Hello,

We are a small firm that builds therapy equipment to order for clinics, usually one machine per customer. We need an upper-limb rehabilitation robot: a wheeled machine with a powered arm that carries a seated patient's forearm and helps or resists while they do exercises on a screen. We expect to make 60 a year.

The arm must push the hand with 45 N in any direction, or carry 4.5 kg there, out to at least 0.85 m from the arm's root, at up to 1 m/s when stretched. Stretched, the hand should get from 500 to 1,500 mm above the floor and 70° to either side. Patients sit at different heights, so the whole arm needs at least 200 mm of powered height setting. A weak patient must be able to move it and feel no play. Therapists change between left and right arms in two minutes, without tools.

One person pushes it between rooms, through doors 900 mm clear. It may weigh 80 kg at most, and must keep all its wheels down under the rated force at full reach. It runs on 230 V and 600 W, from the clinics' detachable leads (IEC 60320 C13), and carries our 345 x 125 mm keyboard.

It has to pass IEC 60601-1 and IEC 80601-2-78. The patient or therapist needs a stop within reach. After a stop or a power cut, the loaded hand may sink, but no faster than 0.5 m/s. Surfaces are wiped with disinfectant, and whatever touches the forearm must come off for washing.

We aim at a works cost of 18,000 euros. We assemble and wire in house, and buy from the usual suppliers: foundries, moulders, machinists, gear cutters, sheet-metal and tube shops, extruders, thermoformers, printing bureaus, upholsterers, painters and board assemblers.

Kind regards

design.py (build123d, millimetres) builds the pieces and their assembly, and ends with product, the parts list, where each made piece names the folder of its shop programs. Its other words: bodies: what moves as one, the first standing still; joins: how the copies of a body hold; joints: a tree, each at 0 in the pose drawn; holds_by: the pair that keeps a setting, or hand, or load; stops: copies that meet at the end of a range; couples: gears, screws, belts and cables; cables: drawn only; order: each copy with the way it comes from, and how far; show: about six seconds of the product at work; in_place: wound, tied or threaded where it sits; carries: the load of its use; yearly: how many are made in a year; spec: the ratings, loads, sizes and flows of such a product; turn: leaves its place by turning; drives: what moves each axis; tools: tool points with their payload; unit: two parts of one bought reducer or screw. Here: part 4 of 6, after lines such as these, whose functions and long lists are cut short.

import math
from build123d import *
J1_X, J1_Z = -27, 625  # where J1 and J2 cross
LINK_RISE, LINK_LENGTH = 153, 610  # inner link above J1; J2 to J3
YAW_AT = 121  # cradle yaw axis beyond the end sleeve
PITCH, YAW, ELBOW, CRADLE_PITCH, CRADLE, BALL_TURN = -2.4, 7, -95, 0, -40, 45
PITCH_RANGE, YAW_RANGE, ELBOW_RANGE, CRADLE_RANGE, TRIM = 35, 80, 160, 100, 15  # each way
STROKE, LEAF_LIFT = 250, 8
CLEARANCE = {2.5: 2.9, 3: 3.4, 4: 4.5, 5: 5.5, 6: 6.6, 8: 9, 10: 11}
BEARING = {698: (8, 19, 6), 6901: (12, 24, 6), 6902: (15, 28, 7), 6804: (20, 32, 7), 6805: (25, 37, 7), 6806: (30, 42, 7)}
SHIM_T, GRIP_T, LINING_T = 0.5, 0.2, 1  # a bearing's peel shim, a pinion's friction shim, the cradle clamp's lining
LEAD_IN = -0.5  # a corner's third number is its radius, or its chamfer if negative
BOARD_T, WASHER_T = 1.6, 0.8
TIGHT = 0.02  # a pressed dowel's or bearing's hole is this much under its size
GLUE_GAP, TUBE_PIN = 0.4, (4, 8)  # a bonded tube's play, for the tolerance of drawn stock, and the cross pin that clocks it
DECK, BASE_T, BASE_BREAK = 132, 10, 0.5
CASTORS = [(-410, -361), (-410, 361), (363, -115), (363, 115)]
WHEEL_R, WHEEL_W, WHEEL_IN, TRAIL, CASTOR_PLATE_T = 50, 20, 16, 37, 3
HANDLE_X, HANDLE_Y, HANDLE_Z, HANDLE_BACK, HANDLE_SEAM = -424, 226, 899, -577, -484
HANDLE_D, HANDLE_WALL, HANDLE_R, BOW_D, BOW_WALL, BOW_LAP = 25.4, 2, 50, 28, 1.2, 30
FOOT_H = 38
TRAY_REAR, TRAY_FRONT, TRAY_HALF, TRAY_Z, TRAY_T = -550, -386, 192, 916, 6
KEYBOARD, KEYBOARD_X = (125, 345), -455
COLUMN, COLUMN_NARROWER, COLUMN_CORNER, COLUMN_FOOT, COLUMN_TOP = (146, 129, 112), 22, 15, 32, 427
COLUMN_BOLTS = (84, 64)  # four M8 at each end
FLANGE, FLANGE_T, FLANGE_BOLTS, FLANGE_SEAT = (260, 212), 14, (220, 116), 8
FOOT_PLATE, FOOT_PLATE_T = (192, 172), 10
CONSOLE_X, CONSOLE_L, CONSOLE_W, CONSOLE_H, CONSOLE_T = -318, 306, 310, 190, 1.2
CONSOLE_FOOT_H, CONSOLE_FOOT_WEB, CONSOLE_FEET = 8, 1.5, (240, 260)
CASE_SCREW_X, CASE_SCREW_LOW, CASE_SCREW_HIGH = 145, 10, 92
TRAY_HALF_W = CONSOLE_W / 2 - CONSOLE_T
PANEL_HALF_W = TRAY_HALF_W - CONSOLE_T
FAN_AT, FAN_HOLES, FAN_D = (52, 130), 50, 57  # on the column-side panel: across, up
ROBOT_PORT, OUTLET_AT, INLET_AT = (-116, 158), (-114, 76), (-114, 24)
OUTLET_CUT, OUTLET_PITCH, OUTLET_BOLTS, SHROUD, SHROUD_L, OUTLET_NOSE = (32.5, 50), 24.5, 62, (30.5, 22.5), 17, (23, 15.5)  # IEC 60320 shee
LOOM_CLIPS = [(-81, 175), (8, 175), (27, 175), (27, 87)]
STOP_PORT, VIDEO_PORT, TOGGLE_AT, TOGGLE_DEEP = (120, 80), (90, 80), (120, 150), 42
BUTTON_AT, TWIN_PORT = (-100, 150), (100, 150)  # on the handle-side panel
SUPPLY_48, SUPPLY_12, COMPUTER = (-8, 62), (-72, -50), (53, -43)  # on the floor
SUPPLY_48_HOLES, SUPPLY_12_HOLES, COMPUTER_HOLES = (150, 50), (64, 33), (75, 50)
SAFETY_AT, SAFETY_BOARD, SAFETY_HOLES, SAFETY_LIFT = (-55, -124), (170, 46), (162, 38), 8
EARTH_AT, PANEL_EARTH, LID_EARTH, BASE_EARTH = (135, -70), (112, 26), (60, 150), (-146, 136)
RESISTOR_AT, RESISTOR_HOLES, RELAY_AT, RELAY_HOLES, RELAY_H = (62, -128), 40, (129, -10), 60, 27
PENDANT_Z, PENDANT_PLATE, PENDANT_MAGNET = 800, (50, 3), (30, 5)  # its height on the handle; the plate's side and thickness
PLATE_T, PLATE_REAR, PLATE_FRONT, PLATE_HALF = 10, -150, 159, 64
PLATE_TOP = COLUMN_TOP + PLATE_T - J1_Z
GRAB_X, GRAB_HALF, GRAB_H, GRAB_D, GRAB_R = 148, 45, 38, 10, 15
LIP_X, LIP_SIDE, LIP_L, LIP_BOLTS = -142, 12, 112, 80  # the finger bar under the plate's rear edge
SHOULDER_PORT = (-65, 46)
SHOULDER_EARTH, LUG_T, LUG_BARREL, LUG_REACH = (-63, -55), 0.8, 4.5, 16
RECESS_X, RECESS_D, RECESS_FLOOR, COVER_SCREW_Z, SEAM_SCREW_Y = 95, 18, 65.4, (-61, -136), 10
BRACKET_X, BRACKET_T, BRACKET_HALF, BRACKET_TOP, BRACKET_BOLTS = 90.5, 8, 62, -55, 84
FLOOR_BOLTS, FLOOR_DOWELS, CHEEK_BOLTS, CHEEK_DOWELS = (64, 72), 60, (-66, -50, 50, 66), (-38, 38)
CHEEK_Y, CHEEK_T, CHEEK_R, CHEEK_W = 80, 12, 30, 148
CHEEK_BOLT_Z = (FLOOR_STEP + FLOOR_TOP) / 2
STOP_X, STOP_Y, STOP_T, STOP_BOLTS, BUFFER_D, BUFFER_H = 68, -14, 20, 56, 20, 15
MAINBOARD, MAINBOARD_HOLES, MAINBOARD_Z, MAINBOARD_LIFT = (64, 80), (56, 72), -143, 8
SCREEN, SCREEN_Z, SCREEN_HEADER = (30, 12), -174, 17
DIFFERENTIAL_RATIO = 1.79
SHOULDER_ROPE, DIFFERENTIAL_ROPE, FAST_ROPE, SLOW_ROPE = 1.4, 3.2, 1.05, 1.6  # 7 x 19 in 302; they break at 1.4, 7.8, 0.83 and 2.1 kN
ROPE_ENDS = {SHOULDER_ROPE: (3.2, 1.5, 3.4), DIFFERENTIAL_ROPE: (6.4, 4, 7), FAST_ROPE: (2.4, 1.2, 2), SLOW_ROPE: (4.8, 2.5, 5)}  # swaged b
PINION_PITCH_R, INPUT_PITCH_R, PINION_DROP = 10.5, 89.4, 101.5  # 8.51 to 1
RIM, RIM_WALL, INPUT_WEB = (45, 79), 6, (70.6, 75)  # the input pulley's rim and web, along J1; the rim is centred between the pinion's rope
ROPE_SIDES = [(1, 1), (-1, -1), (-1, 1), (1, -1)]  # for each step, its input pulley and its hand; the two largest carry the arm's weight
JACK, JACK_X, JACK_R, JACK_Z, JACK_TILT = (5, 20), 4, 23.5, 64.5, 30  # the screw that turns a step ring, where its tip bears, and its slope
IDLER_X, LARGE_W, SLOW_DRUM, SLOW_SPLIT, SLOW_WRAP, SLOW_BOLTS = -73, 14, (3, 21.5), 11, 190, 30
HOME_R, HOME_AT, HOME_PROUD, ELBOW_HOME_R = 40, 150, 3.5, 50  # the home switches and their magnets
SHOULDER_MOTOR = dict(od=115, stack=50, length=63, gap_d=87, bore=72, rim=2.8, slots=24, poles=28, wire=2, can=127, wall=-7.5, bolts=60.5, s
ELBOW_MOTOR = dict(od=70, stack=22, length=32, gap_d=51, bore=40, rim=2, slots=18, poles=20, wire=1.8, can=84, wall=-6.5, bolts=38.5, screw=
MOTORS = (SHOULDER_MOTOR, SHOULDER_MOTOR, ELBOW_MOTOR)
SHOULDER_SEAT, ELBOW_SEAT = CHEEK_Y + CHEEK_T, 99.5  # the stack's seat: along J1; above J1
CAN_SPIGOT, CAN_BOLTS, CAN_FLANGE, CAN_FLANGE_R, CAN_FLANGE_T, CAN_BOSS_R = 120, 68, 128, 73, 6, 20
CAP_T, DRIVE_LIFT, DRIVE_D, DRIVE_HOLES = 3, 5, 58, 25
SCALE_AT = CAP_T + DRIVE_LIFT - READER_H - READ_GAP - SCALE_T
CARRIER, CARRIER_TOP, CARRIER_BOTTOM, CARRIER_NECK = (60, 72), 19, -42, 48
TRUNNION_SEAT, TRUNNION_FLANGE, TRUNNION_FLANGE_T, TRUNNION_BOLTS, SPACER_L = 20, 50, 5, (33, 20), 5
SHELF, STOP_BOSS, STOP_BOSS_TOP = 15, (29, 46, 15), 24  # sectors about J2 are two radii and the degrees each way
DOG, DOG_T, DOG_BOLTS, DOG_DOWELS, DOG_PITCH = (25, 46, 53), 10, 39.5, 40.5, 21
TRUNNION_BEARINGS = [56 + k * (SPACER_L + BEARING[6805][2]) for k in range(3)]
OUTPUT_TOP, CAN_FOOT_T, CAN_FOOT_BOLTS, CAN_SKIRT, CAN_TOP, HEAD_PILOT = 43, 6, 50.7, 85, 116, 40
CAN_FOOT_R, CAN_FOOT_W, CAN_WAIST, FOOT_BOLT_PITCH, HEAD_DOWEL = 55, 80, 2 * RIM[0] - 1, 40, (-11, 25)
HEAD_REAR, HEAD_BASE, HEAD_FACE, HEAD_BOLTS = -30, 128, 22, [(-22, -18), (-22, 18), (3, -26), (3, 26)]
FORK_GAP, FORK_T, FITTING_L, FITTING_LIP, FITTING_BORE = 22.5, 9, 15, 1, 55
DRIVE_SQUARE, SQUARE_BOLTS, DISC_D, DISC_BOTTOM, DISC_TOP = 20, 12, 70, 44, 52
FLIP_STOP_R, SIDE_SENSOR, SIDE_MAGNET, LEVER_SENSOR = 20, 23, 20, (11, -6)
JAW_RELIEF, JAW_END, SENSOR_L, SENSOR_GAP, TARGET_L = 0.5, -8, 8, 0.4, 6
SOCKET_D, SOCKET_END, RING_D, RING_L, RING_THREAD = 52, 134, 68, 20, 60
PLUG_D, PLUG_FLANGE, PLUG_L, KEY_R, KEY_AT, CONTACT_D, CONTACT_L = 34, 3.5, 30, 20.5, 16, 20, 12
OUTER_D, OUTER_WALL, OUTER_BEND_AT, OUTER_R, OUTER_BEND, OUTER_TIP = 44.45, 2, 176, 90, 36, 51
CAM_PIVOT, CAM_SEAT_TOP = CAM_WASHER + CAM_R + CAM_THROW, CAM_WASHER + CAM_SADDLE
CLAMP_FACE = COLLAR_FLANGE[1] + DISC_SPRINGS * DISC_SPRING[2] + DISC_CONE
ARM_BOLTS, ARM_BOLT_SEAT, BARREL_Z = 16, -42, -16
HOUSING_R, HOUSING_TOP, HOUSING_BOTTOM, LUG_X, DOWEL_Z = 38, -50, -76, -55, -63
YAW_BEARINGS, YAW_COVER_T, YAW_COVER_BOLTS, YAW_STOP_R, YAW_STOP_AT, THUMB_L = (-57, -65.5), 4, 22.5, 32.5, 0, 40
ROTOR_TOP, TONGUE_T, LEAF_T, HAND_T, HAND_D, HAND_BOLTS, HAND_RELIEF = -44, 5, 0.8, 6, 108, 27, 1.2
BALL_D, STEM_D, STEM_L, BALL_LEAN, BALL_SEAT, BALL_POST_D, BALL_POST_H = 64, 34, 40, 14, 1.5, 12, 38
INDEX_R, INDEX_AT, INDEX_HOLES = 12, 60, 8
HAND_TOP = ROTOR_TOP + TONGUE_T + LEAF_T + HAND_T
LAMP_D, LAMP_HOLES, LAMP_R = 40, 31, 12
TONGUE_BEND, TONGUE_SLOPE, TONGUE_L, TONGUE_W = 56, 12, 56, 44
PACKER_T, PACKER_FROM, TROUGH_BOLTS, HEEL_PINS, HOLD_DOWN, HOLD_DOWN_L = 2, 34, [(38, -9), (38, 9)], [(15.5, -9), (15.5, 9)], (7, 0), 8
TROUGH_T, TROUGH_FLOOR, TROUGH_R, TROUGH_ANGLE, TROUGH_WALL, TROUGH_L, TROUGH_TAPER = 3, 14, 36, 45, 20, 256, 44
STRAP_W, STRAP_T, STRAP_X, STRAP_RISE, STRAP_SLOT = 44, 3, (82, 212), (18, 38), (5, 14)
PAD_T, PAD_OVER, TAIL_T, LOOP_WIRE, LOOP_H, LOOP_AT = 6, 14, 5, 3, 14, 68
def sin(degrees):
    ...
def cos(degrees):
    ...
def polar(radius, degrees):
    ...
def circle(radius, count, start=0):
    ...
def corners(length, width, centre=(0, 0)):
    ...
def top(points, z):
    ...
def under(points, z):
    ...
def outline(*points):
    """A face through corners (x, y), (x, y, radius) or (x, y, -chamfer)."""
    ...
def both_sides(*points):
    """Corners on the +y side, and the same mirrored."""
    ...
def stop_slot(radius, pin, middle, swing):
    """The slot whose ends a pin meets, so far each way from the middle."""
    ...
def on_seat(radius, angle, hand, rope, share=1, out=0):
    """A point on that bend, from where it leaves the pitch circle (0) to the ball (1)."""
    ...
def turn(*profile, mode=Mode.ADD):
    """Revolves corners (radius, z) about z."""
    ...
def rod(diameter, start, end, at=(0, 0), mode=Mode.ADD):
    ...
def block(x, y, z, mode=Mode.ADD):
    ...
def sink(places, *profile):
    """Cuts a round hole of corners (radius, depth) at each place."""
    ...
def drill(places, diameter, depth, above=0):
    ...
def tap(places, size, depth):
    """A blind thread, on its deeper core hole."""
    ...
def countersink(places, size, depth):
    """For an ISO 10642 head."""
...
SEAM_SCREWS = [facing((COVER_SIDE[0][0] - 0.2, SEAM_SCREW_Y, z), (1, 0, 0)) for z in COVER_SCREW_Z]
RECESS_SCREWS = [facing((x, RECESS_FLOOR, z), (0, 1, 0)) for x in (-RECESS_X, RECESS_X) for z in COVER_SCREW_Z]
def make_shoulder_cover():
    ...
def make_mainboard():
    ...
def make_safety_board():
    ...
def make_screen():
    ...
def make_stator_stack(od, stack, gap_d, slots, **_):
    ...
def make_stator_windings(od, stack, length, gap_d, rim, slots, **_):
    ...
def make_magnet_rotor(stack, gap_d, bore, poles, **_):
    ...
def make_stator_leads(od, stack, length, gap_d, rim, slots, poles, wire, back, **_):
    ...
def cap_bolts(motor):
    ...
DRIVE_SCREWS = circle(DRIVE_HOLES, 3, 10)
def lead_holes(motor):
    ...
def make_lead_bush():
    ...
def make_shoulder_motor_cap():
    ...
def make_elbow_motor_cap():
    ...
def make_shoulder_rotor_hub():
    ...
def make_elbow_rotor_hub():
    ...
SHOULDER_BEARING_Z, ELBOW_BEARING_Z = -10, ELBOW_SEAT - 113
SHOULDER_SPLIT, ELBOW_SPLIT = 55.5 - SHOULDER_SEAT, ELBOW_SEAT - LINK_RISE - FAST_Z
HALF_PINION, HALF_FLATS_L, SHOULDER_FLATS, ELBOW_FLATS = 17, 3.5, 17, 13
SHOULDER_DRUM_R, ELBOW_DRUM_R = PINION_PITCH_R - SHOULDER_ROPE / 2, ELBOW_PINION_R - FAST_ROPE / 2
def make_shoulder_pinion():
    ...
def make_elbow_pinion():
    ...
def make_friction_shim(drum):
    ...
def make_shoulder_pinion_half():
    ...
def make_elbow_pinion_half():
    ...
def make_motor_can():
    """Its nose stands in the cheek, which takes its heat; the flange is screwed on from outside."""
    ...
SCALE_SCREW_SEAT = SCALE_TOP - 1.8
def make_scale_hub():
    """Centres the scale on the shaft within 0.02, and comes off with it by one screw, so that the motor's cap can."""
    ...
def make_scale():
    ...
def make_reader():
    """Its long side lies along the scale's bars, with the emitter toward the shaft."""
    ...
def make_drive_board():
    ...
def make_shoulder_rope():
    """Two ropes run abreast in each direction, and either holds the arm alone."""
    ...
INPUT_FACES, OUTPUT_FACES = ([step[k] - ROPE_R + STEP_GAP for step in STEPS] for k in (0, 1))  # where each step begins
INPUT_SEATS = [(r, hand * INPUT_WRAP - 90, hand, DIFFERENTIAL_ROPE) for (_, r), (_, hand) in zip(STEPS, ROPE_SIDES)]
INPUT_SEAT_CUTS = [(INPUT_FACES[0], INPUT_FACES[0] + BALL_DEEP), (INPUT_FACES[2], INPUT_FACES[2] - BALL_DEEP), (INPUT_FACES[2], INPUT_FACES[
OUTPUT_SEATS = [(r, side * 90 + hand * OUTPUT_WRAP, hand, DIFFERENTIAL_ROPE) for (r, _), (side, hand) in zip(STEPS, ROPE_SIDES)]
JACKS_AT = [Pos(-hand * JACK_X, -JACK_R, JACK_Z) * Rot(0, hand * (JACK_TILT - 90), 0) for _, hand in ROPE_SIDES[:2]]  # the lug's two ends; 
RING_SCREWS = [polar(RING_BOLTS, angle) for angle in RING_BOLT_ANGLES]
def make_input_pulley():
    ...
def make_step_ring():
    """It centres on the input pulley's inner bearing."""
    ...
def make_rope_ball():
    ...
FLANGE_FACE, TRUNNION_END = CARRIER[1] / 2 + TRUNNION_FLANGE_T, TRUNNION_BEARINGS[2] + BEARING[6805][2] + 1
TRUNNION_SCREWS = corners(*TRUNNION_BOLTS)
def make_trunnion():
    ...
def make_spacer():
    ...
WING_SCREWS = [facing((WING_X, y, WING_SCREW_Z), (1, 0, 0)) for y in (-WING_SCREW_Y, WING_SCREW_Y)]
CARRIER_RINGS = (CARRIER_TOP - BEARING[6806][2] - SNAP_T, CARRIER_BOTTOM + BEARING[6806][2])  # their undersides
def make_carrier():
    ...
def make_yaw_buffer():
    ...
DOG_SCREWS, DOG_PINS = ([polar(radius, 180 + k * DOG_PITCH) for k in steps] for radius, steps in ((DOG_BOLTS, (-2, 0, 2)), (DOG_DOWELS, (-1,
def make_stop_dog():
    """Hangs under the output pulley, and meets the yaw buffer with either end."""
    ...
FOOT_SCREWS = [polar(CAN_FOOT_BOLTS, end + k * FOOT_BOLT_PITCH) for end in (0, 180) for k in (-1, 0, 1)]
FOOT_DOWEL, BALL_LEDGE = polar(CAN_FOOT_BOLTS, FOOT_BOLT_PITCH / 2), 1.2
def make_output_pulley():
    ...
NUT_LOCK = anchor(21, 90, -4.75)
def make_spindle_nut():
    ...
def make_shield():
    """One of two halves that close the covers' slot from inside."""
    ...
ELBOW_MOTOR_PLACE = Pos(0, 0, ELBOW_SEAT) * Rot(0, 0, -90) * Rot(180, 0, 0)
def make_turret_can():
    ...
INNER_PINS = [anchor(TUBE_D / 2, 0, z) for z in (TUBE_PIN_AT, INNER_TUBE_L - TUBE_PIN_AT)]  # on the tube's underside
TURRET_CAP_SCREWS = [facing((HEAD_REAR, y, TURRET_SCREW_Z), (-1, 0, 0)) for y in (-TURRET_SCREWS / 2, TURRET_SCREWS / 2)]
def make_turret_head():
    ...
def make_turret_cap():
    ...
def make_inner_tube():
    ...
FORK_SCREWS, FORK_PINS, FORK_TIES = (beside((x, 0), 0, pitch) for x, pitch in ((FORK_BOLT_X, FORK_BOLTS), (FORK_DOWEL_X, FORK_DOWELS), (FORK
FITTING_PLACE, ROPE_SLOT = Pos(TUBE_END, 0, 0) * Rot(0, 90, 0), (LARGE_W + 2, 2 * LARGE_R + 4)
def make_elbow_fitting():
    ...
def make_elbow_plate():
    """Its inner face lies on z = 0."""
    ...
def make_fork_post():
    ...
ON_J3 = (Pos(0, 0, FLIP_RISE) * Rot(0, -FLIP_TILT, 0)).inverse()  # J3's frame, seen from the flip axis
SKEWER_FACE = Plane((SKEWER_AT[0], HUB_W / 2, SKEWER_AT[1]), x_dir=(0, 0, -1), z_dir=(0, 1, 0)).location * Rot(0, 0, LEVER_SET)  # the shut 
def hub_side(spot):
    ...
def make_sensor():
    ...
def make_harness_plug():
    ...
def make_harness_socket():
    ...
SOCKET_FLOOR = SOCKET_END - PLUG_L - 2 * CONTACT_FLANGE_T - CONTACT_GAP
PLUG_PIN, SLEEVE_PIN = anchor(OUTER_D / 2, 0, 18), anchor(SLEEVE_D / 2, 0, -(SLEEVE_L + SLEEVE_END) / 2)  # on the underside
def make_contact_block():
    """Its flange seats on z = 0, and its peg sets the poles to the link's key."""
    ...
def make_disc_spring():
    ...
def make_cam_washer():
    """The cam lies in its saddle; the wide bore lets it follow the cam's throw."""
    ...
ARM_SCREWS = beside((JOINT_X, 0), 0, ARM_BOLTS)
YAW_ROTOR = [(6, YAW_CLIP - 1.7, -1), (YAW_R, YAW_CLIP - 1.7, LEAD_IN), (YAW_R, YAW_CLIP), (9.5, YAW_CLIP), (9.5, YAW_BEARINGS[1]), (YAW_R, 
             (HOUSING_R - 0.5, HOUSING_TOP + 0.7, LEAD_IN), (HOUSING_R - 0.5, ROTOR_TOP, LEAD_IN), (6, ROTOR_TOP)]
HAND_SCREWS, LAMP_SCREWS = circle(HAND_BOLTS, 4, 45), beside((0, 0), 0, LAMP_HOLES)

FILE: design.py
def make_yaw_rotor():
    with BuildPart() as rotor:
        turn(*YAW_ROTOR)
        extrude(Pos(0, 0, HOUSING_TOP) * stop_slot(YAW_STOP_R, 4, YAW_STOP_AT, CRADLE_RANGE), 3.7, mode=Mode.SUBTRACT)
        drill(top(HAND_SCREWS, ROTOR_TOP), 4, ROTOR_TOP - HOUSING_TOP)  # M4
        drill(top(LAMP_SCREWS, ROTOR_TOP), 2.5, ROTOR_TOP - HOUSING_TOP)  # M2.5
    return rotor.part


def make_circlip():
    with BuildPart() as clip:
        turn((9.5, 0), (11.8, 0), (11.8, 1.2), (9.5, 1.2))
        block((-1.5, 1.5), (-13, 0), (0, 1.2), Mode.SUBTRACT)
    return clip.part


def make_lamp_board():
    with BuildPart() as board:
        rod(LAMP_D, 0, BOARD_T)
        drill(top(LAMP_SCREWS, BOARD_T), 2.7, BOARD_T)
    return board.part


# The tongue and the leaf point along y. The leaf flexes between the hand disc's boss and the packer under the trough, and no load bends it beyond its lift:
# downward, the trough lies on the tongue's tip and a sleeve nut holds its nose; upward, it rocks on two heel pins until a second sleeve nut meets the tongue.
LEAF_R = 8
TONGUE = [TONGUE_BEND, (TONGUE_SLOPE, LEAF_R + LEAF_T), TONGUE_L]
LEAF = [TONGUE_BEND, (TONGUE_SLOPE, LEAF_R), TONGUE_L]
RING_R, LEAF_DROP = HOUSING_R - 0.5, PACKER_T + LEAF_T
HEEL_EDGE = HEEL_PINS[0][0] - 1.6
LIFT_STOP = (HEEL_EDGE + ((LEAF_DROP + SLEEVE_NUT_L) * cos(LEAF_LIFT) - LEAF_DROP - TONGUE_T) / sin(LEAF_LIFT) - SLEEVE_NUT_HEAD / 2, 0)


def cradle_blade(thickness, path, *holes):
    """Each of the holes is a diameter and its places, along and across the trough."""
    with BuildPart() as blade:
        fold(thickness, path, -RING_R, RING_R, back=[RING_R])
        with BuildSketch():
            Circle(RING_R - 0.01)
            add(outline((-TONGUE_W / 2, 120), (-TONGUE_W / 2, 38, 12), (-30, 22), (30, 22), (TONGUE_W / 2, 38, 12), (TONGUE_W / 2, 120)))
            Circle(LAMP_D / 2 + 1, mode=Mode.SUBTRACT)
        extrude(amount=20, mode=Mode.INTERSECT)
        drill(under(HAND_SCREWS, 0), CLEARANCE[4], thickness)
        for diameter, spots in holes:
            drill([on_sheet(thickness, path[:2]).location * place for place in under([(y, x) for x, y in spots], 0)], diameter, thickness)
    return blade.part


def make_tongue():
    return cradle_blade(TONGUE_T, TONGUE, (9.5, TROUGH_BOLTS), (8.5, [LIFT_STOP, HOLD_DOWN]), (4 - TIGHT, HEEL_PINS))


def make_leaf_spring():
    return cradle_blade(LEAF_T, LEAF, (CLEARANCE[4], TROUGH_BOLTS + [LIFT_STOP]), (7.5, [HOLD_DOWN]), (5, HEEL_PINS))


def make_trough_packer():
    with BuildPart() as packer:
        extrude(outline(*both_sides((TONGUE_L, TROUGH_FLOOR, 2), (PACKER_FROM, TROUGH_FLOOR, 2))), PACKER_T)
        drill(top(TROUGH_BOLTS + [LIFT_STOP], PACKER_T), CLEARANCE[4], PACKER_T)
    return packer.part


HAND_DISC = [(5.6, 0), (RING_R, 0), (RING_R + 3, HAND_RELIEF), (HAND_D / 2, HAND_RELIEF, 1.5), (HAND_D / 2, HAND_T, 3), (STEM_D / 2 + 0.8, HAND_T, LEAD_IN), (STEM_D / 2 + 0.8, HAND_T - BALL_SEAT),
             (CLEARANCE[5] / 2, HAND_T - BALL_SEAT), (CLEARANCE[5] / 2, 5.6 - CLEARANCE[5] / 2)]
BALL_POST = [(0, 0), (BALL_POST_D / 2, 0, -0.3), (BALL_POST_D / 2, BALL_POST_H, -0.4), (5.05, BALL_POST_H), (5.05, BALL_POST_H - 3), (0, BALL_POST_H - 3)]
LAMPS = circle(LAMP_R, 3)


def make_hand_disc():
    with BuildPart() as disc:
        turn(*HAND_DISC)
        countersink(top(HAND_SCREWS, HAND_T), 4, HAND_T)
        drill(top(LAMPS, HAND_T - BALL_SEAT), 5.5, HAND_T - BALL_SEAT)  # the lamps shine up through these
        drill(top([polar(INDEX_R, INDEX_AT)], HAND_T - BALL_SEAT), 3 - TIGHT, HAND_T - BALL_SEAT)  # index pin
    return disc.part


def make_ball_post():
    with BuildPart() as post:
        turn(*BALL_POST)
        tap(under([(0, 0)], 0), 5, 9)
    return post.part


BALL_BASE = Pos(0, 0, -STEM_L) * Rot(0, -BALL_LEAN, 0)


def ball_blank():
    with BuildPart() as ball:
        Sphere(BALL_D / 2)
        rod(STEM_D, -STEM_L - 5, 0)
        fillet(ball.edges().filter_by(GeomType.CIRCLE).filter_by_position(Axis.Z, -BALL_D / 2, -10), 5)
    return ball.part


def make_ball():
    """The stem's end is cut aslant, so the ball lies nearer to or farther from the wrist as it is set on the index pin."""
    with BuildPart() as ball:
        add(ball_blank())
        split(bisect_by=Plane(BALL_BASE))
        sink([BALL_BASE * Rot(180, 0, 0)], (BALL_POST_D / 2 + 0.1, 0), (BALL_POST_D / 2 + 0.1, BALL_POST_H), (5.05, BALL_POST_H), (5.05, BALL_POST_H + 3), (0, BALL_POST_H + 3))
        drill([BALL_BASE * place for place in under(circle(INDEX_R, INDEX_HOLES, INDEX_AT), 0)], 3.2, 4)
    return ball.part


TROUGH = [TROUGH_FLOOR, (TROUGH_ANGLE, TROUGH_R), TROUGH_WALL]
PAD = [TROUGH_FLOOR, (TROUGH_ANGLE, TROUGH_R - PAD_T), TROUGH_WALL + PAD_OVER]


def trim_wall(thickness, path, *corners_):
    """Cuts an outline (along the trough, up the wall) out of both straight walls."""
    for side in (1, -1):
        wall = on_sheet(thickness, path[:2], side)
        extrude(wall.offset(-1) * outline(*[(side * x, *rest) for x, *rest in corners_]), thickness + 2, mode=Mode.SUBTRACT)


def taper_nose(thickness, path, start, length):
    """Sweeps the rolled sides back from the floor's front corners."""
    for side in (1, -1):
        ribs = []
        for k in range(7):
            plane = on_sheet(thickness, [path[0], (max(k, 0.001) * path[1][0] / 6, path[1][1])], side)
            x = start + length * (k / 6) ** 1.6
            ribs.append(Wire.make_polygon([plane.from_local_coords((side * u, 0, w)) for u, w in ((-10, -1), (x, -1), (x, thickness + 1), (-10, thickness + 1))]))
        add(Solid.make_loft(ribs), mode=Mode.SUBTRACT)


def make_trough():
    with BuildPart() as trough:
        fold(TROUGH_T, TROUGH, 1, TROUGH_L)
        taper_nose(TROUGH_T, TROUGH, 2, TROUGH_TAPER - 14)
        trim_wall(TROUGH_T, TROUGH, (-10, 0), (TROUGH_TAPER - 12, 0), (TROUGH_TAPER + 4, TROUGH_WALL, 12), (TROUGH_L, TROUGH_WALL, 12), (TROUGH_L, 0), (TROUGH_L + 5, 0), (TROUGH_L + 5, 40), (-10, 40))
        for x in STRAP_X:
            ends = (x - STRAP_W / 2 - 5, x + STRAP_W / 2 + 5)
            trim_wall(TROUGH_T, TROUGH, (ends[0], STRAP_SLOT[0], 3), (ends[1], STRAP_SLOT[0], 3), (ends[1], STRAP_SLOT[1], 3), (ends[0], STRAP_SLOT[1], 3))
        countersink(top(TROUGH_BOLTS + [LIFT_STOP, HOLD_DOWN], TROUGH_T), 4, TROUGH_T)
    return trough.part


def make_pad():
    end, high = TROUGH_L + 14, TROUGH_WALL + PAD_OVER
    with BuildPart() as pad:
        fold(PAD_T, PAD, 2, end)
        taper_nose(PAD_T, PAD, 3, 12)
        trim_wall(PAD_T, PAD, (-10, 0), (15, 0), (22, high, 24), (end - 4, high, 26), (end, 0), (end + 5, 0), (end + 5, 50), (-10, 50))
        for x in STRAP_X:
            trim_wall(PAD_T, PAD, (x - STRAP_W / 2 - 0.5, 3, 1), (x + STRAP_W / 2 + 0.5, 3, 1), (x + STRAP_W / 2 + 0.5, 50), (x - STRAP_W / 2 - 0.5, 50))
    return pad.part


def strap_path(rise):
    """From under the trough, in through its slot, up inside the wall and over the forearm."""
    path = [TROUGH_FLOOR, (TROUGH_ANGLE, TROUGH_R + TROUGH_T), 3, (90 - TROUGH_ANGLE, STRAP_T), rise]
    return path + [(89.7, walk(STRAP_T, path)[-1][0] - STRAP_T)]


ARCH_R = strap_path(1)[-1][1] + STRAP_T
TAIL = [0.5, (65, ARCH_R), 34]
TAIL_ROOT = [0.5, (85, ARCH_R)]


def strap(rise):
    with BuildPart() as band:
        fold(STRAP_T, strap_path(rise), -STRAP_W / 2, STRAP_W / 2)
    return band.part


def make_wrist_strap():
    return strap(STRAP_RISE[0])


def make_forearm_strap():
    return strap(STRAP_RISE[1])


def make_strap_tail():
    """Sewn to one end of a strap, and closed on the other by hook and loop."""
    half = STRAP_W / 2 - 3
    with BuildPart() as tail:
        fold(TAIL_T, TAIL, -half, half, back=TAIL_ROOT)
        tip = on_sheet(TAIL_T, TAIL[:2])
        extrude(tip.offset(-1) * outline((-half, 0), (-half, TAIL[2], 16), (half, TAIL[2], 16), (half, 0), (half + 3, 0), (half + 3, 40), (-half - 3, 40), (-half - 3, 0)), TAIL_T + 2, mode=Mode.SUBTRACT)
    return tail.part


def make_strap_loop():
    half = STRAP_W / 2 + LOOP_WIRE
    with BuildPart() as loop:
        with BuildLine() as path:
            FilletPolyline(*[(x, y) for x, y in both_sides((half, LOOP_H / 2), (-half, LOOP_H / 2))], radius=LOOP_WIRE, close=True)
        with BuildSketch(Plane(path.wire() @ 0, z_dir=path.wire() % 0)):
            Circle(LOOP_WIRE / 2)
        sweep(path=path.wire())
    return loop.part


# ---------------------------------------------------------------- where things lie
FLIPPED, ALONG_X = Rot(180, 0, 0), Rot(0, 90, 0)
HALVES = [Rot(0, 0, 0), Rot(0, 0, 180)]


def behind(place, depth):
    """The same place, on the far face of a wall that thick."""
    return place * Pos(0, 0, -depth) * FLIPPED


def within(frames, places):
    return [frame * place for frame in frames for place in places]


AXLES = [Pos(x - TRAIL, y, WHEEL_R) for x, y in CASTORS]
WHEELS = within(AXLES, [Pos(0, side * WHEEL_IN, 0) * Rot(-90 * side, 0, 0) for side in (-1, 1)])
CONSOLE = Pos(CONSOLE_X, 0, DECK + CONSOLE_FOOT_H)
PANELS = [CONSOLE * half * Plane((CONSOLE_L / 2, 0, 0), x_dir=(0, 0, 1), z_dir=(-1, 0, 0)).location for half in HALVES]
SOCKET_PANEL, BUTTON_PANEL = PANELS
SAFETY_SCREWS = corners(*SAFETY_HOLES, SAFETY_AT)
LID = CONSOLE * Pos(0, 0, CONSOLE_H) * FLIPPED
EARTHS = [CONSOLE * Pos(*EARTH_AT) * FLIPPED, *within(PANELS, [on_panel(PANEL_EARTH)]), LID * LID_STUD]
FAN_SCREWS = [SOCKET_PANEL * on_panel(spot) for spot in corners(FAN_HOLES, FAN_HOLES, FAN_AT)]
MAINS_SCREWS, LOOM_SCREWS = ([SOCKET_PANEL * on_panel(spot) for spot in spots] for spots in (MAINS_BOLTS, LOOM_CLIPS))
COLUMN_LEAD = SOCKET_PANEL * on_panel(OUTLET_AT) * Pos(0, -OUTLET_PITCH / 2, 3)
JACKS = [SOCKET_PANEL * on_panel(spot) for spot in (STOP_PORT, VIDEO_PORT)]
PENDANT = Plane((HANDLE_X, HANDLE_Y + HANDLE_D / 2 + PENDANT_PLATE[1], PENDANT_Z), x_dir=(0, 0, -1), z_dir=(0, 1, 0)).location  # on the handle's left leg, with its lead downward

SHOULDER = Pos(J1_X, 0, J1_Z)
ON_CARRIER = SHOULDER * Rot(0, -PITCH, 0)
ON_TURRET = ON_CARRIER * Rot(0, 0, YAW)
AT_ELBOW = ON_TURRET * Pos(LINK_LENGTH, 0, LINK_RISE)
ON_OUTER = AT_ELBOW * Rot(0, 0, ELBOW)
ON_FLIP = ON_OUTER * ON_J3.inverse()
AT_TIP = ON_FLIP * Pos(OUTER_BEND_AT, -OUTER_R, 0) * Rot(0, 0, -OUTER_BEND) * Pos(OUTER_TIP, OUTER_R, 0)
ON_CONNECTOR = AT_TIP * Rot(CRADLE_PITCH, 0, 0)
AT_HAND = ON_CONNECTOR * Pos(YAW_AT, 0, 0)
ON_CRADLE = AT_HAND * Rot(0, 0, CRADLE)

SIDES, CARRIER_SIDES = (within([frame], [half * Rot(-90, 0, 0) for half in HALVES]) for frame in (SHOULDER, ON_CARRIER))
ON_INPUTS = within(CARRIER_SIDES, [Rot(0, 0, -DIFFERENTIAL_RATIO * YAW)])
BALL_R = ROPE_ENDS[DIFFERENTIAL_ROPE][0] / 2
INPUT_BALLS = [ON_INPUTS[side < 0] * Pos(*on_seat(*seat_), floor + math.copysign(BALL_R, face - floor)) for (side, _), seat_, (face, floor) in zip(ROPE_SIDES, INPUT_SEATS, INPUT_SEAT_CUTS)]
OUTPUT_BALLS = [ON_TURRET * Pos(*on_seat(*seat_), face + BALL_LEDGE + BALL_R) for seat_, face in zip(OUTPUT_SEATS, OUTPUT_FACES)]
JACK_SCREWS = [frame * place * Pos(0, 0, JACK[1]) for frame, place in zip(ON_INPUTS, JACKS_AT)]
HOME_SWITCHES = within(SIDES, under([polar(HOME_R, HOME_AT)], CHEEK_Y - HOME_PROUD + SENSOR_L)) + [AT_ELBOW * under([(-ELBOW_HOME_R, 0)], FORK_GAP + SENSOR_L)[0]]
HOME_MAGNETS = within(ON_INPUTS, top([polar(HOME_R, HOME_AT)], INPUT_WEB[1] - 2)) + [ON_OUTER * Pos(-ELBOW_HOME_R, 0, SLOW_DRUM[1] - 2)]
HARNESS_JOINTS = [ON_TURRET * Pos(-4, -15, 137) * Rot(0, -90, 0), ON_OUTER * Pos(0, 0, DISC_TOP + 2)]
SHOULDER_MOTORS = within(SIDES, [Pos(0, PINION_DROP, SHOULDER_SEAT)])
TURRET_MOTOR = ON_TURRET * ELBOW_MOTOR_PLACE
CAPS = within(SHOULDER_MOTORS, [Pos(0, 0, SHOULDER_MOTOR["back"])]) + [TURRET_MOTOR * Pos(0, 0, ELBOW_MOTOR["back"])]
WELLS = [cap * Pos(0, 0, -motor["well"]) for cap, motor in zip(CAPS, MOTORS)]
SPLITS = within(SHOULDER_MOTORS, [Pos(0, 0, SHOULDER_SPLIT)]) + [TURRET_MOTOR * Pos(0, 0, ELBOW_SPLIT)]
STOP_BLOCK = SHOULDER * Plane((0, STOP_Y + STOP_T / 2, 0), x_dir=(1, 0, 0), z_dir=(0, -1, 0)).location
BRACKETS = [SHOULDER * half * Plane((BRACKET_X, 0, 0), x_dir=(0, 1, 0), z_dir=(1, 0, 0)).location for half in HALVES]
ON_MAINBOARD = BRACKETS[1] * Pos(0, MAINBOARD_Z, -MAINBOARD_LIFT) * Rot(0, 180, 0)
PORTS = [SOCKET_PANEL * on_panel(ROBOT_PORT), SHOULDER * under([SHOULDER_PORT], PLATE_TOP - PLATE_T)[0], BUTTON_PANEL * on_panel(TWIN_PORT)]
SHOULDER_LUG = SHOULDER * Pos(*SHOULDER_EARTH, PLATE_TOP + WASHER_T)
FORK = [AT_ELBOW * Pos(0, 0, FORK_GAP), AT_ELBOW * FLIPPED * Pos(0, 0, FORK_GAP)]
IDLER = AT_ELBOW * Pos(IDLER_X, 0, 0)
ON_SOCKET, ON_SLEEVE, ON_KNUCKLE = ON_FLIP * ALONG_X, AT_TIP * ALONG_X, ON_CONNECTOR * ALONG_X
ON_INNER_TUBE, ON_PLUG = ON_TURRET * Pos(HEAD_FACE, 0, LINK_RISE) * ALONG_X, ON_SOCKET * Pos(0, 0, SOCKET_END)
TUBE_PINS = [*within([ON_INNER_TUBE], INNER_PINS), ON_PLUG * PLUG_PIN, ON_SLEEVE * SLEEVE_PIN]
CONTACTS = [ON_SOCKET * Pos(0, 0, SOCKET_FLOOR), ON_PLUG * Pos(0, 0, -PLUG_L) * FLIPPED]
CLAMPS = [ON_FLIP * SKEWER_FACE, AT_TIP * Plane((CLAMP_FACE, 0, 0), x_dir=(0, 0, 1), z_dir=(1, 0, 0)).location]
LEVERS = within(CLAMPS, [Plane((0, 0, CAM_PIVOT), x_dir=(0, 0, 1), z_dir=(1, 0, 0)).location])
SENSORS = [ON_OUTER * Pos(SIDE_SENSOR, 0, DISC_TOP + 10.5), ON_FLIP * hub_side(LEVER_SENSOR) * Pos(0, 0, -SENSOR_L - SENSOR_GAP / 2)]
BARRELS = [ON_CONNECTOR * Plane((x, y + side * CROSS_DOWEL_E, BARREL_Z), x_dir=(0, 0, 1), z_dir=(0, side, 0)).location for (x, y), side in zip(ARM_SCREWS, (-1, 1))]
ON_TONGUE = ON_CRADLE * Pos(0, 0, ROTOR_TOP) * Rot(0, 0, -90)
ON_LEAF = ON_TONGUE * Pos(0, 0, TONGUE_T)
ON_TROUGH = ON_LEAF * on_sheet(LEAF_T, LEAF[:2]).location * Pos(0, 0, LEAF_DROP) * Rot(0, 0, 90)
ON_BALL_SEAT = ON_CRADLE * Pos(0, 0, HAND_TOP - BALL_SEAT)
STRAPS = [ON_TROUGH * Pos(x, 0, -STRAP_T) for x in STRAP_X]
TAILS = [place * Pos(0, 0, walk(STRAP_T, strap_path(rise))[-1][1] + TAIL_T) * Rot(0, 180, 0) for place, rise in zip(STRAPS, STRAP_RISE)]
LOOPS = within(TAILS, [Pos(0, -TAIL_ROOT[0], ARCH_R + TAIL_T) * Rot(-LOOP_AT, 0, 0) * Pos(0, 0, -math.sqrt((ARCH_R + TAIL_T + LOOP_WIRE / 2) ** 2 - (LOOP_H / 2) ** 2))])

if __name__ == "__main__":
    cap = {size: make_cap_screw(*size) for size in ((3, 8), (3, 10), (4, 8), (4, 12), (4, 16), (4, 20), (4, 30), (5, 20), (5, 40), (6, 20), (6, 25), (8, 16), (8, 20))}
    button = {size: make_button_screw(*size) for size in ((2.5, 6), (3, 5), (3, 6), (3, 8), (3, 10), (4, 6), (4, 10), (4, 25), (5, 16), (8, 20), (10, 25))}
    flat = {size: make_flat_screw(*size) for size in ((3, 8), (3, 10), (4, 8), (4, 12), (4, 16), (4, 20), (5, 12), (5, 16), (5, 20), (6, 20), (8, 20), (8, 25))}
    dowel = {size: make_dowel(*size) for size in ((3, 8), (3, 12), (4, 6), (4, 8), (4, 10), (4, 12), (5, 16), (5, 20), (6, 16), (6, 20))}
    inner, outer = ({number: ring(number) for number in BEARING} for ring in (make_inner_ring, make_outer_ring))
    nut_3, nut_4, dome_nut, clinch_3, clinch_4 = make_nut(3, 5.5, 2.4), make_nut(4, 7, 3.2), make_dome_nut(), make_clinch_nut(3), make_clinch_nut(4)
    insert_3, insert_4, lock_nut, barrel_nut = make_sleeve(3, 4, -4, 0), make_sleeve(4, 5, -6, 0), make_lock_nut(), make_cross_dowel_barrel()
    standoff_5, standoff_8, standoff_10 = make_standoff(3, DRIVE_LIFT, 4), make_standoff(3, MAINBOARD_LIFT, 6), make_standoff(4, 10, 6)
    castor_plate, castor_fork, castor_pedal, castor_wheel, castor_tyre = make_castor_plate(), make_castor_fork(), make_castor_pedal(), make_castor_wheel(), make_castor_tyre()
    handle_foot, handle_leg, tray_clip, column_post, console_foot = make_handle_foot(), make_handle_leg(), make_tray_clip(), make_column_post(), make_console_foot()
    port, port_nut, port_plug = make_panel_socket(16), make_nut(16, 19, 3), make_cable_plug(16)
    jack, jack_nut = make_panel_socket(12), make_nut(12, 15, 3)
    cheek, buffer, shoulder_cover, shield = make_cheek(), make_buffer(), make_shoulder_cover(), make_shield()

    motor_can, motor_cap, rotor_hub, pinion, pinion_end = make_motor_can(), make_shoulder_motor_cap(), make_shoulder_rotor_hub(), make_shoulder_pinion(), make_shoulder_pinion_half()
    stack, windings, leads, magnets = (make(**SHOULDER_MOTOR) for make in (make_stator_stack, make_stator_windings, make_stator_leads, make_magnet_rotor))
    scale_disc, reader, drive_board, shoulder_rope = make_scale(), make_reader(), make_drive_board(), make_shoulder_rope()
    input_pulley, trunnion, spacer, elbow_plate = make_input_pulley(), make_trunnion(), make_spacer(), make_elbow_plate()
    sensor, contacts, cam_washer = make_sensor(), make_contact_block(), make_cam_washer()
    scale_hub, fork_post, jack_screw = make_scale_hub(), make_fork_post(), make_set_screw(*JACK)
    step_ring, rope_ball, small_magnet, disc_spring = make_step_ring(), make_rope_ball(), make_magnet(4, 2), make_disc_spring()
    harness_plug, harness_socket, loom_clip, strap_loop = make_harness_plug(), make_harness_socket(), make_loom_clip(), make_strap_loop()
    magnet, strap_tail, spindle_ring = make_magnet(10, 3), make_strap_tail(), make_snap_ring(6806)
    earth_washer, lead_bush = make_sleeve(4.3, 8, 0, WASHER_T), make_lead_bush()
    peel_shim, friction_shim = make_sleeve(33, 36.8, 0, SHIM_T), make_friction_shim(SHOULDER_DRUM_R)
    lead_bushes = [frame * place for frame, motor in zip(CAPS, MOTORS) for place in top(lead_holes(motor), CAP_T)]
    j1_bearings = within(CARRIER_SIDES, [Pos(0, 0, y) for y in TRUNNION_BEARINGS])
    j2_bearings = within([ON_CARRIER], [Pos(0, 0, CARRIER_TOP - BEARING[6806][2]), Pos(0, 0, CARRIER_BOTTOM)])
    pinion_bearings = within(SHOULDER_MOTORS, [Pos(0, 0, SHOULDER_BEARING_Z)])
    tail_bearings = within(WELLS, [Pos(0, 0, -2 - BEARING[6901][2])])
    yaw_bearings = within([AT_HAND], [Pos(0, 0, z) for z in YAW_BEARINGS])
    case_ends = (-CASE_SCREW_X, CASE_SCREW_X)

    assembly = Compound(children=[
        Pos(0, 0, CASTOR_H) * make_base_plate(),  # Base plate-1
        *[place * castor_plate for place in top(CASTORS, CASTOR_H)],  # Castor plate
        *[place * castor_fork for place in top(CASTORS, CASTOR_H)],  # Castor fork
        *[place * castor_pedal for place in AXLES],  # Castor pedal
        *[place * castor_wheel for place in WHEELS],  # Castor wheel
        *[place * castor_tyre for place in WHEELS],  # Castor tyre
        *[place * button[8, 20] for place in top(CASTOR_BOLTS, DECK)],  # Castor screw
        *[place * dome_nut for place in under(CASTOR_BOLTS, CASTOR_H - CASTOR_PLATE_T)],  # Castor nut
        *[place * handle_foot for place in top(HANDLE_FEET, DECK)],  # Handle foot
        *[place * handle_leg for place in top(HANDLE_FEET, DECK + FOOT_H)],  # Handle leg
        Pos(HANDLE_SEAM, 0, HANDLE_Z) * make_handle_bow(),  # Handle bow-1
        PENDANT * make_pendant_plate(),  # Pendant plate-1
        *[place * button[10, 25] for place in under(HANDLE_FEET, CASTOR_H)],  # Handle screw
        *[Pos(0, 0, HANDLE_Z) * place * tray_clip for place in CLIPS[:2]],  # Tray clip
        Pos(0, 0, HANDLE_Z) * CLIPS[2] * make_tray_hook(),  # Tray hook-1
        *[place * insert_4 for place in top(TRAY_HOLES, TRAY_Z)],  # Clip insert
        Pos(0, 0, TRAY_Z) * make_tray(),  # Keyboard tray-1
        *[place * flat[4, 12] for place in top(TRAY_HOLES, TRAY_Z + TRAY_T)],  # Tray screw
        Pos(KEYBOARD_X, 0, TRAY_Z + TRAY_T) * make_keyboard(),  # Keyboard-1

        Pos(0, 0, DECK) * make_column_flange(),  # Column flange-1
        *[place * column_post for place in top(HUNG_ON, COLUMN_FOOT)],  # Column post
        Pos(0, 0, COLUMN_FOOT - FOOT_PLATE_T) * make_foot_plate(),  # Foot plate-1
        *[place * cap[8, 16] for place in top(corners(*FLANGE_BOLTS), DECK + FLANGE_T - FLANGE_SEAT)],  # Flange screw
        *[place * cap[8, 20] for place in top(HUNG_ON, DECK + FLANGE_T - FLANGE_SEAT)],  # Post screw
        *[place * flat[8, 25] for place in under(HUNG_ON + corners(*COLUMN_BOLTS), COLUMN_FOOT - FOOT_PLATE_T)],  # Foot plate screw
        Pos(0, 0, COLUMN_FOOT) * make_column_outer(),  # Column outer section-1
        Pos(0, 0, COLUMN_FOOT) * make_column_middle(),  # Column middle section-1
        Pos(0, 0, COLUMN_FOOT) * make_column_inner(),  # Column inner section-1

        *[place * cap[4, 8] for place in top(CONSOLE_PEGS, DECK)],  # Console peg
        CONSOLE * make_console_tray(),  # Console tray-1
        LID * make_console_lid(),  # Console lid-1
        SOCKET_PANEL * make_socket_panel(),  # Socket panel-1
        BUTTON_PANEL * make_button_panel(),  # Button panel-1
        *[behind(place, CONSOLE_T) * clinch_3 for place in within(PANELS, case_sides((CASE_SCREW_LOW, CASE_SCREW_HIGH), CONSOLE_L / 2 - CASE_SCREW_X, PANEL_HALF_W))],  # Panel clinch nut
        *[CONSOLE * behind(place, CONSOLE_T) * clinch_3 for place in case_sides((0,), CASE_SCREW_HIGH, TRAY_HALF_W)],  # Tray clinch nut
        *[CONSOLE * place * clinch_3 for place in under(SAFETY_SCREWS + RESISTOR_BOLTS + RELAY_BOLTS, 0)],  # Tray clinch nut
        *[CONSOLE * place * clinch_4 for place in top(corners(*CONSOLE_FEET), CONSOLE_T)],  # Foot clinch nut
        *[CONSOLE * place * button[3, 6] for place in case_sides(case_ends, CASE_SCREW_LOW, TRAY_HALF_W)],  # Panel screw
        *[CONSOLE * place * button[3, 6] for place in case_sides((*case_ends, 0), CASE_SCREW_HIGH, CONSOLE_W / 2)],  # Lid screw
        *[CONSOLE * place * console_foot for place in top(corners(*CONSOLE_FEET), 0)],  # Console foot
        *[CONSOLE * place * button[4, 6] for place in under(corners(*CONSOLE_FEET), -CONSOLE_FOOT_WEB)],  # Foot screw
        CONSOLE * Pos(*SUPPLY_48, CONSOLE_T) * make_cased_unit(225, 124, 41, SUPPLY_48_HOLES, 7),  # Motor supply-1
        CONSOLE * Pos(*SUPPLY_12, CONSOLE_T) * make_cased_unit(129, 97, 30, SUPPLY_12_HOLES, 5),  # Logic supply-1
        CONSOLE * Pos(*COMPUTER, CONSOLE_T) * make_cased_unit(110, 82, 50, COMPUTER_HOLES, 4),  # Computer-1
        *[CONSOLE * place * button[4, 6] for place in under(SUPPLY_BOLTS, 0)],  # Supply screw
        CONSOLE * Pos(*RESISTOR_AT, CONSOLE_T) * make_resistor(),  # Braking resistor-1
        *[CONSOLE * place * button[3, 6] for place in top(RESISTOR_BOLTS, CONSOLE_T + 2)],  # Resistor screw
        CONSOLE * Pos(*RELAY_AT, CONSOLE_T) * make_relay(),  # Column relay-1
        *[CONSOLE * place * button[3, 6] for place in top(RELAY_BOLTS, CONSOLE_T + 2)],  # Relay screw
        *[CONSOLE * place * standoff_8 for place in top(SAFETY_SCREWS, CONSOLE_T)],  # Board standoff
        CONSOLE * Pos(*SAFETY_AT, CONSOLE_T) * make_board_post(),  # Board post-1
        CONSOLE * Pos(*SAFETY_AT, CONSOLE_T + SAFETY_LIFT) * make_safety_board(),  # Safety board-1
        *[CONSOLE * place * button[3, 6] for place in top(SAFETY_SCREWS, CONSOLE_T + SAFETY_LIFT + BOARD_T)],  # Board screw
        *[place * button[4, 10] for place in EARTHS + [Pos(*BASE_EARTH, DECK + WASHER_T)]],  # Earth stud
        *[place * earth_washer for place in [behind(stud, CONSOLE_T) for stud in EARTHS] + [Pos(*BASE_EARTH, DECK)]],  # Earth washer
        *[behind(place, CONSOLE_T + WASHER_T) * nut_4 for place in EARTHS],  # Earth nut
        SOCKET_PANEL * on_panel(FAN_AT, CONSOLE_T) * make_fan_frame(),  # Fan frame-1
        SOCKET_PANEL * on_panel(FAN_AT, CONSOLE_T) * make_fan_rotor(),  # Fan rotor-1
        SOCKET_PANEL * on_panel(FAN_AT) * make_fan_guard(),  # Fan guard-1
        *[place * Pos(0, 0, 1.6) * button[4, 25] for place in FAN_SCREWS],  # Fan screw
        *[behind(place, CONSOLE_T + 15) * nut_4 for place in FAN_SCREWS],  # Fan nut
        SOCKET_PANEL * on_panel(INLET_AT) * make_mains_inlet(),  # Mains inlet-1
        SOCKET_PANEL * on_panel(OUTLET_AT) * make_mains_outlet(),  # Mains outlet-1
        *[place * Pos(0, 0, 3) * button[3, 8] for place in MAINS_SCREWS],  # Mains screw
        *[behind(place, CONSOLE_T) * nut_3 for place in MAINS_SCREWS],  # Mains nut
        *[place * button[3, 8] for place in LOOM_SCREWS],  # Loom screw
        *[behind(place, CONSOLE_T) * loom_clip for place in LOOM_SCREWS],  # Loom clip
        *[behind(place, CONSOLE_T + 1.5) * nut_3 for place in LOOM_SCREWS],  # Loom nut
        COLUMN_LEAD * make_mains_plug(),  # Column plug-1
        *[place * port for place in PORTS[:2]],  # Robot socket
        PORTS[2] * port,  # Twin socket-1
        *[behind(place, wall) * port_nut for place, wall in zip(PORTS, (CONSOLE_T, PLATE_T, CONSOLE_T))],  # Robot socket nut
        *[place * port_plug for place in PORTS[:2]],  # Robot plug
        JACKS[0] * jack,  # Pendant socket-1
        JACKS[1] * jack,  # Video socket-1
        *[behind(place, CONSOLE_T) * jack_nut for place in JACKS],  # Signal socket nut
        JACKS[0] * make_cable_plug(12),  # Pendant plug-1
        SOCKET_PANEL * on_panel(TOGGLE_AT) * make_toggle_switch(),  # Mains switch-1
        SOCKET_PANEL * on_panel(TOGGLE_AT) * jack_nut,  # Mains switch nut-1
        BUTTON_PANEL * on_panel(BUTTON_AT) * make_power_button(),  # Power button-1
        behind(BUTTON_PANEL * on_panel(BUTTON_AT), CONSOLE_T) * make_nut(19, 22, 3),  # Power button nut-1
        PENDANT * make_stop_pendant(),  # Stop pendant-1
        PENDANT * make_stop_button(),  # Stop button-1
        PENDANT * make_magnet(*PENDANT_MAGNET),  # Pendant magnet-1

        SHOULDER * Pos(0, 0, PLATE_TOP - PLATE_T) * make_shoulder_plate(),  # Shoulder plate-1
        *[SHOULDER * place * flat[8, 20] for place in top(TOP_BOLTS, PLATE_TOP)],  # Shoulder plate screw
        SHOULDER * under([SHOULDER_EARTH], PLATE_TOP - PLATE_T)[0] * cap[6, 20],  # Shoulder earth screw-1
        SHOULDER_LUG * make_sleeve(6.4, 11, -WASHER_T, 0),  # Shoulder earth washer-1
        SHOULDER_LUG * make_earth_lug(),  # Shoulder earth lug-1
        SHOULDER_LUG * Pos(0, 0, LUG_T) * make_nut(6, 10, 5.2),  # Shoulder earth nut-1
        SHOULDER * Pos(LIP_X, 0, PLATE_TOP - PLATE_T) * make_finger_bar(),  # Finger bar-1
        *[SHOULDER * place * flat[5, 20] for place in top(LIP_SCREWS, PLATE_TOP)],  # Finger bar screw
        SHOULDER * Pos(GRAB_X, 0, PLATE_TOP) * make_grab_handle(),  # Grab handle-1
        *[SHOULDER * place * flat[5, 20] for place in under(GRAB_FEET, PLATE_TOP - PLATE_T)],  # Grab handle screw
        BRACKETS[0] * make_front_bracket(),  # Front bracket-1
        BRACKETS[1] * make_rear_bracket(),  # Rear bracket-1
        *[SHOULDER * place * flat[4, 20] for place in under(BRACKET_FEET, PLATE_TOP - PLATE_T)],  # Bracket screw
        *[BRACKETS[1] * place * standoff_8 for place in under(MAINBOARD_SCREWS, 0)],  # Board standoff
        ON_MAINBOARD * make_mainboard(),  # Mainboard-1
        ON_MAINBOARD * Pos(0, SCREEN_Z - MAINBOARD_Z, 0) * make_screen(),  # Screen-1
        *[BRACKETS[1] * place * button[3, 6] for place in under(MAINBOARD_SCREWS, -MAINBOARD_LIFT - BOARD_T)],  # Board screw
        SHOULDER * Pos(0, 0, PLATE_TOP) * make_frame_floor(),  # Frame floor-1
        *[SHOULDER * place * dowel[5, 16] for place in top(FLOOR_PINS, PLATE_TOP - 8)],  # Floor dowel
        *[SHOULDER * place * cap[6, 20] for place in top(corners(*FLOOR_BOLTS), FLOOR_POCKET)],  # Floor screw
        STOP_BLOCK * make_stop_block(),  # Stop block-1
        *[SHOULDER * place * flat[6, 20] for place in under(STOP_FEET, PLATE_TOP)],  # Stop block screw
        *[STOP_BLOCK * place * buffer for place in BUFFER_SEATS],  # Buffer
        *[side * Pos(0, 0, CHEEK_Y) * cheek for side in SIDES],  # Cheek
        *[side * Pos(0, 0, CHEEK_Y + BEARING[6805][2]) * peel_shim for side in SIDES],  # Trunnion shim
        *[place * dowel[5, 20] for place in within(SIDES, top(CHEEK_PINS, CHEEK_Y - 11))],  # Cheek dowel
        *[place * cap[6, 25] for place in within(SIDES, top([(x, -CHEEK_BOLT_Z) for x in CHEEK_BOLTS], CHEEK_Y + CHEEK_T))],  # Cheek screw
        *[place * standoff_10 for place in within(BRACKETS, top([(SEAM_SCREW_Y, z) for z in COVER_SCREW_Z], BRACKET_T))],  # Cover standoff
        *[SHOULDER * half * shoulder_cover for half in HALVES],  # Shoulder cover
        *[SHOULDER * place * button[4, 10] for place in within(HALVES, RECESS_SCREWS + SEAM_SCREWS)],  # Cover screw

        *[place * motor_can for place in SHOULDER_MOTORS],  # Motor can
        *[place * cap[4, 16] for place in within(SIDES, top(CAN_SCREWS, SHOULDER_SEAT + CAN_FLANGE_T))],  # Motor can screw
        *[place * stack for place in SHOULDER_MOTORS],  # Shoulder stator
        *[place * windings for place in SHOULDER_MOTORS],  # Shoulder windings
        *[place * leads for place in SHOULDER_MOTORS],  # Shoulder motor leads
        *[place * magnets for place in SHOULDER_MOTORS],  # Shoulder rotor
        *[place * rotor_hub for place in SHOULDER_MOTORS],  # Shoulder rotor hub
        *[place * pinion for place in SHOULDER_MOTORS],  # Shoulder pinion
        *[place * pinion_end for place in SPLITS[:2]],  # Shoulder pinion half
        *[place * friction_shim for place in SPLITS[:2]],  # Shoulder friction shim
        *[place * inner[6804] for place in pinion_bearings],  # Shoulder pinion inner ring
        *[place * outer[6804] for place in pinion_bearings],  # Shoulder pinion outer ring
        *[place * motor_cap for place in CAPS[:2]],  # Shoulder motor cap
        TURRET_MOTOR * make_turret_can(),  # Turret can-1
        TURRET_MOTOR * make_stator_stack(**ELBOW_MOTOR),  # Elbow stator-1
        TURRET_MOTOR * make_stator_windings(**ELBOW_MOTOR),  # Elbow windings-1
        TURRET_MOTOR * make_stator_leads(**ELBOW_MOTOR),  # Elbow motor leads-1
        TURRET_MOTOR * make_magnet_rotor(**ELBOW_MOTOR),  # Elbow rotor-1
        TURRET_MOTOR * make_elbow_rotor_hub(),  # Elbow rotor hub-1
        TURRET_MOTOR * make_elbow_pinion(),  # Elbow pinion-1
        SPLITS[2] * make_elbow_pinion_half(),  # Elbow pinion half-1
        SPLITS[2] * make_friction_shim(ELBOW_DRUM_R),  # Elbow friction shim-1
        TURRET_MOTOR * Pos(0, 0, ELBOW_BEARING_Z) * inner[6902],  # Elbow pinion inner ring-1
        TURRET_MOTOR * Pos(0, 0, ELBOW_BEARING_Z) * outer[6902],  # Elbow pinion outer ring-1
        CAPS[2] * make_elbow_motor_cap(),  # Elbow motor cap-1
        *[behind(place, HALF_PINION) * cap[5, 20] for place in SPLITS],  # Tensioning screw
        *[place * inner[6901] for place in tail_bearings],  # Tail inner ring
        *[place * outer[6901] for place in tail_bearings],  # Tail outer ring
        *[place * cap[3, 8] for place in within(CAPS[:2], top(cap_bolts(SHOULDER_MOTOR), CAP_T))],  # Shoulder cap screw
        *[CAPS[2] * place * button[4, 10] for place in top(cap_bolts(ELBOW_MOTOR), CAP_T)],  # Elbow cap screw
        *[place * Pos(0, 0, SCALE_AT) * scale_disc for place in WELLS],  # Encoder scale
        *[place * scale_hub for place in WELLS],  # Scale hub
        *[place * Pos(0, 0, SCALE_SCREW_SEAT) * button[3, 8] for place in WELLS],  # Scale screw
        *[place * lead_bush for place in lead_bushes],  # Lead bush
        *[place * standoff_5 for place in within(WELLS, top(DRIVE_SCREWS, CAP_T))],  # Drive standoff
        *[place * Pos(0, 0, CAP_T + DRIVE_LIFT) * drive_board for place in WELLS],  # Drive board
        *[place * Pos(0, 0, CAP_T + DRIVE_LIFT) * reader for place in WELLS],  # Encoder reader
        *[place * button[3, 5] for place in within(WELLS, top(DRIVE_SCREWS, CAP_T + DRIVE_LIFT + BOARD_T))],  # Drive screw

        *[side * Pos(0, 0, sum(RIM) / 2) * shoulder_rope for side in SIDES],  # Shoulder rope
        ON_CARRIER * make_carrier(),  # Carrier-1
        *[side * trunnion for side in CARRIER_SIDES],  # Trunnion
        *[place * inner[6805] for place in j1_bearings],  # Trunnion inner ring
        *[place * button[5, 16] for place in within(CARRIER_SIDES, top(TRUNNION_SCREWS, FLANGE_FACE))],  # Trunnion screw
        *[place * outer[6805] for place in j1_bearings],  # Trunnion outer ring
        *[place * spacer for place in within(CARRIER_SIDES, [Pos(0, 0, y - SPACER_L) for y in TRUNNION_BEARINGS[1:]])],  # Spacer
        *[place * input_pulley for place in ON_INPUTS],  # Input pulley
        *[place * step_ring for place in ON_INPUTS],  # Step ring
        *[place * cap[4, 20] for place in within(ON_INPUTS, top(RING_SCREWS, INPUT_WEB[1]))],  # Step ring screw
        *[place * jack_screw for place in JACK_SCREWS],  # Jack screw
        *[place * rope_ball for place in INPUT_BALLS + OUTPUT_BALLS],  # Rope ball
        *[place * sensor for place in HOME_SWITCHES],  # Home switch
        *[place * small_magnet for place in HOME_MAGNETS],  # Home magnet
        *[ON_CARRIER * Pos(0, 0, z) * spindle_ring for z in CARRIER_RINGS],  # Spindle snap ring
        *[place * inner[6806] for place in j2_bearings],  # Spindle inner ring
        *[place * outer[6806] for place in j2_bearings],  # Spindle outer ring
        ON_TURRET * make_output_pulley(),  # Output pulley-1
        ON_TURRET * Pos(0, 0, CARRIER_BOTTOM) * make_spindle_nut(),  # Spindle nut-1
        ON_TURRET * Pos(0, 0, CARRIER_BOTTOM) * NUT_LOCK * make_set_screw(4, 6),  # Spindle set screw-1
        ON_CARRIER * Pos(0, 0, SHELF) * make_yaw_buffer(),  # Yaw buffer-1
        ON_TURRET * Pos(0, 0, OUTPUT_FACES[0] - DOG_T) * make_stop_dog(),  # Stop dog-1
        *[ON_TURRET * place * flat[5, 20] for place in under(DOG_SCREWS, OUTPUT_FACES[0] - DOG_T)],  # Stop dog screw
        *[ON_TURRET * place * dowel[6, 20] for place in top(DOG_PINS, OUTPUT_FACES[0] - DOG_T + 0.5)],  # Stop dog dowel
        *[ON_CARRIER * half * shield for half in HALVES],  # Shield
        *[ON_CARRIER * place * Pos(0, 0, 4) * cap[4, 12] for place in within(HALVES, WING_SCREWS)],  # Shield screw
        *[ON_TURRET * place * cap[4, 12] for place in top(FOOT_SCREWS, OUTPUT_TOP + CAN_FOOT_T)],  # Turret screw
        ON_TURRET * Pos(*FOOT_DOWEL, OUTPUT_TOP - 6) * dowel[4, 12],  # Turret dowel-1
        ON_TURRET * Pos(*HEAD_DOWEL, CAN_TOP - 7) * dowel[6, 16],  # Head dowel-1
        ON_TURRET * make_turret_head(),  # Turret head-1
        *[ON_TURRET * place * cap[5, 20] for place in top(HEAD_BOLTS, HEAD_BASE)],  # Turret head screw
        ON_TURRET * make_turret_cap(),  # Turret cap-1
        *[ON_TURRET * place * Pos(0, 0, 5) * cap[3, 10] for place in TURRET_CAP_SCREWS],  # Turret cap screw
        ON_INNER_TUBE * make_inner_tube(),  # Inner tube-1
        *[place * Pos(0, 0, -TUBE_PIN[1] - 0.1) * dowel[TUBE_PIN] for place in TUBE_PINS],  # Tube pin

        *[place * harness_plug for place in HARNESS_JOINTS],  # Harness plug
        *[place * harness_socket for place in HARNESS_JOINTS],  # Harness socket

        AT_ELBOW * FITTING_PLACE * make_elbow_fitting(),  # Elbow fitting-1
        *[place * elbow_plate for place in FORK],  # Elbow plate
        *[place * flat[5, 16] for place in within(FORK, top(FORK_SCREWS, FORK_T))],  # Elbow plate screw
        *[place * dowel[5, 16] for place in within(FORK, top(FORK_PINS, -7.5))],  # Elbow dowel
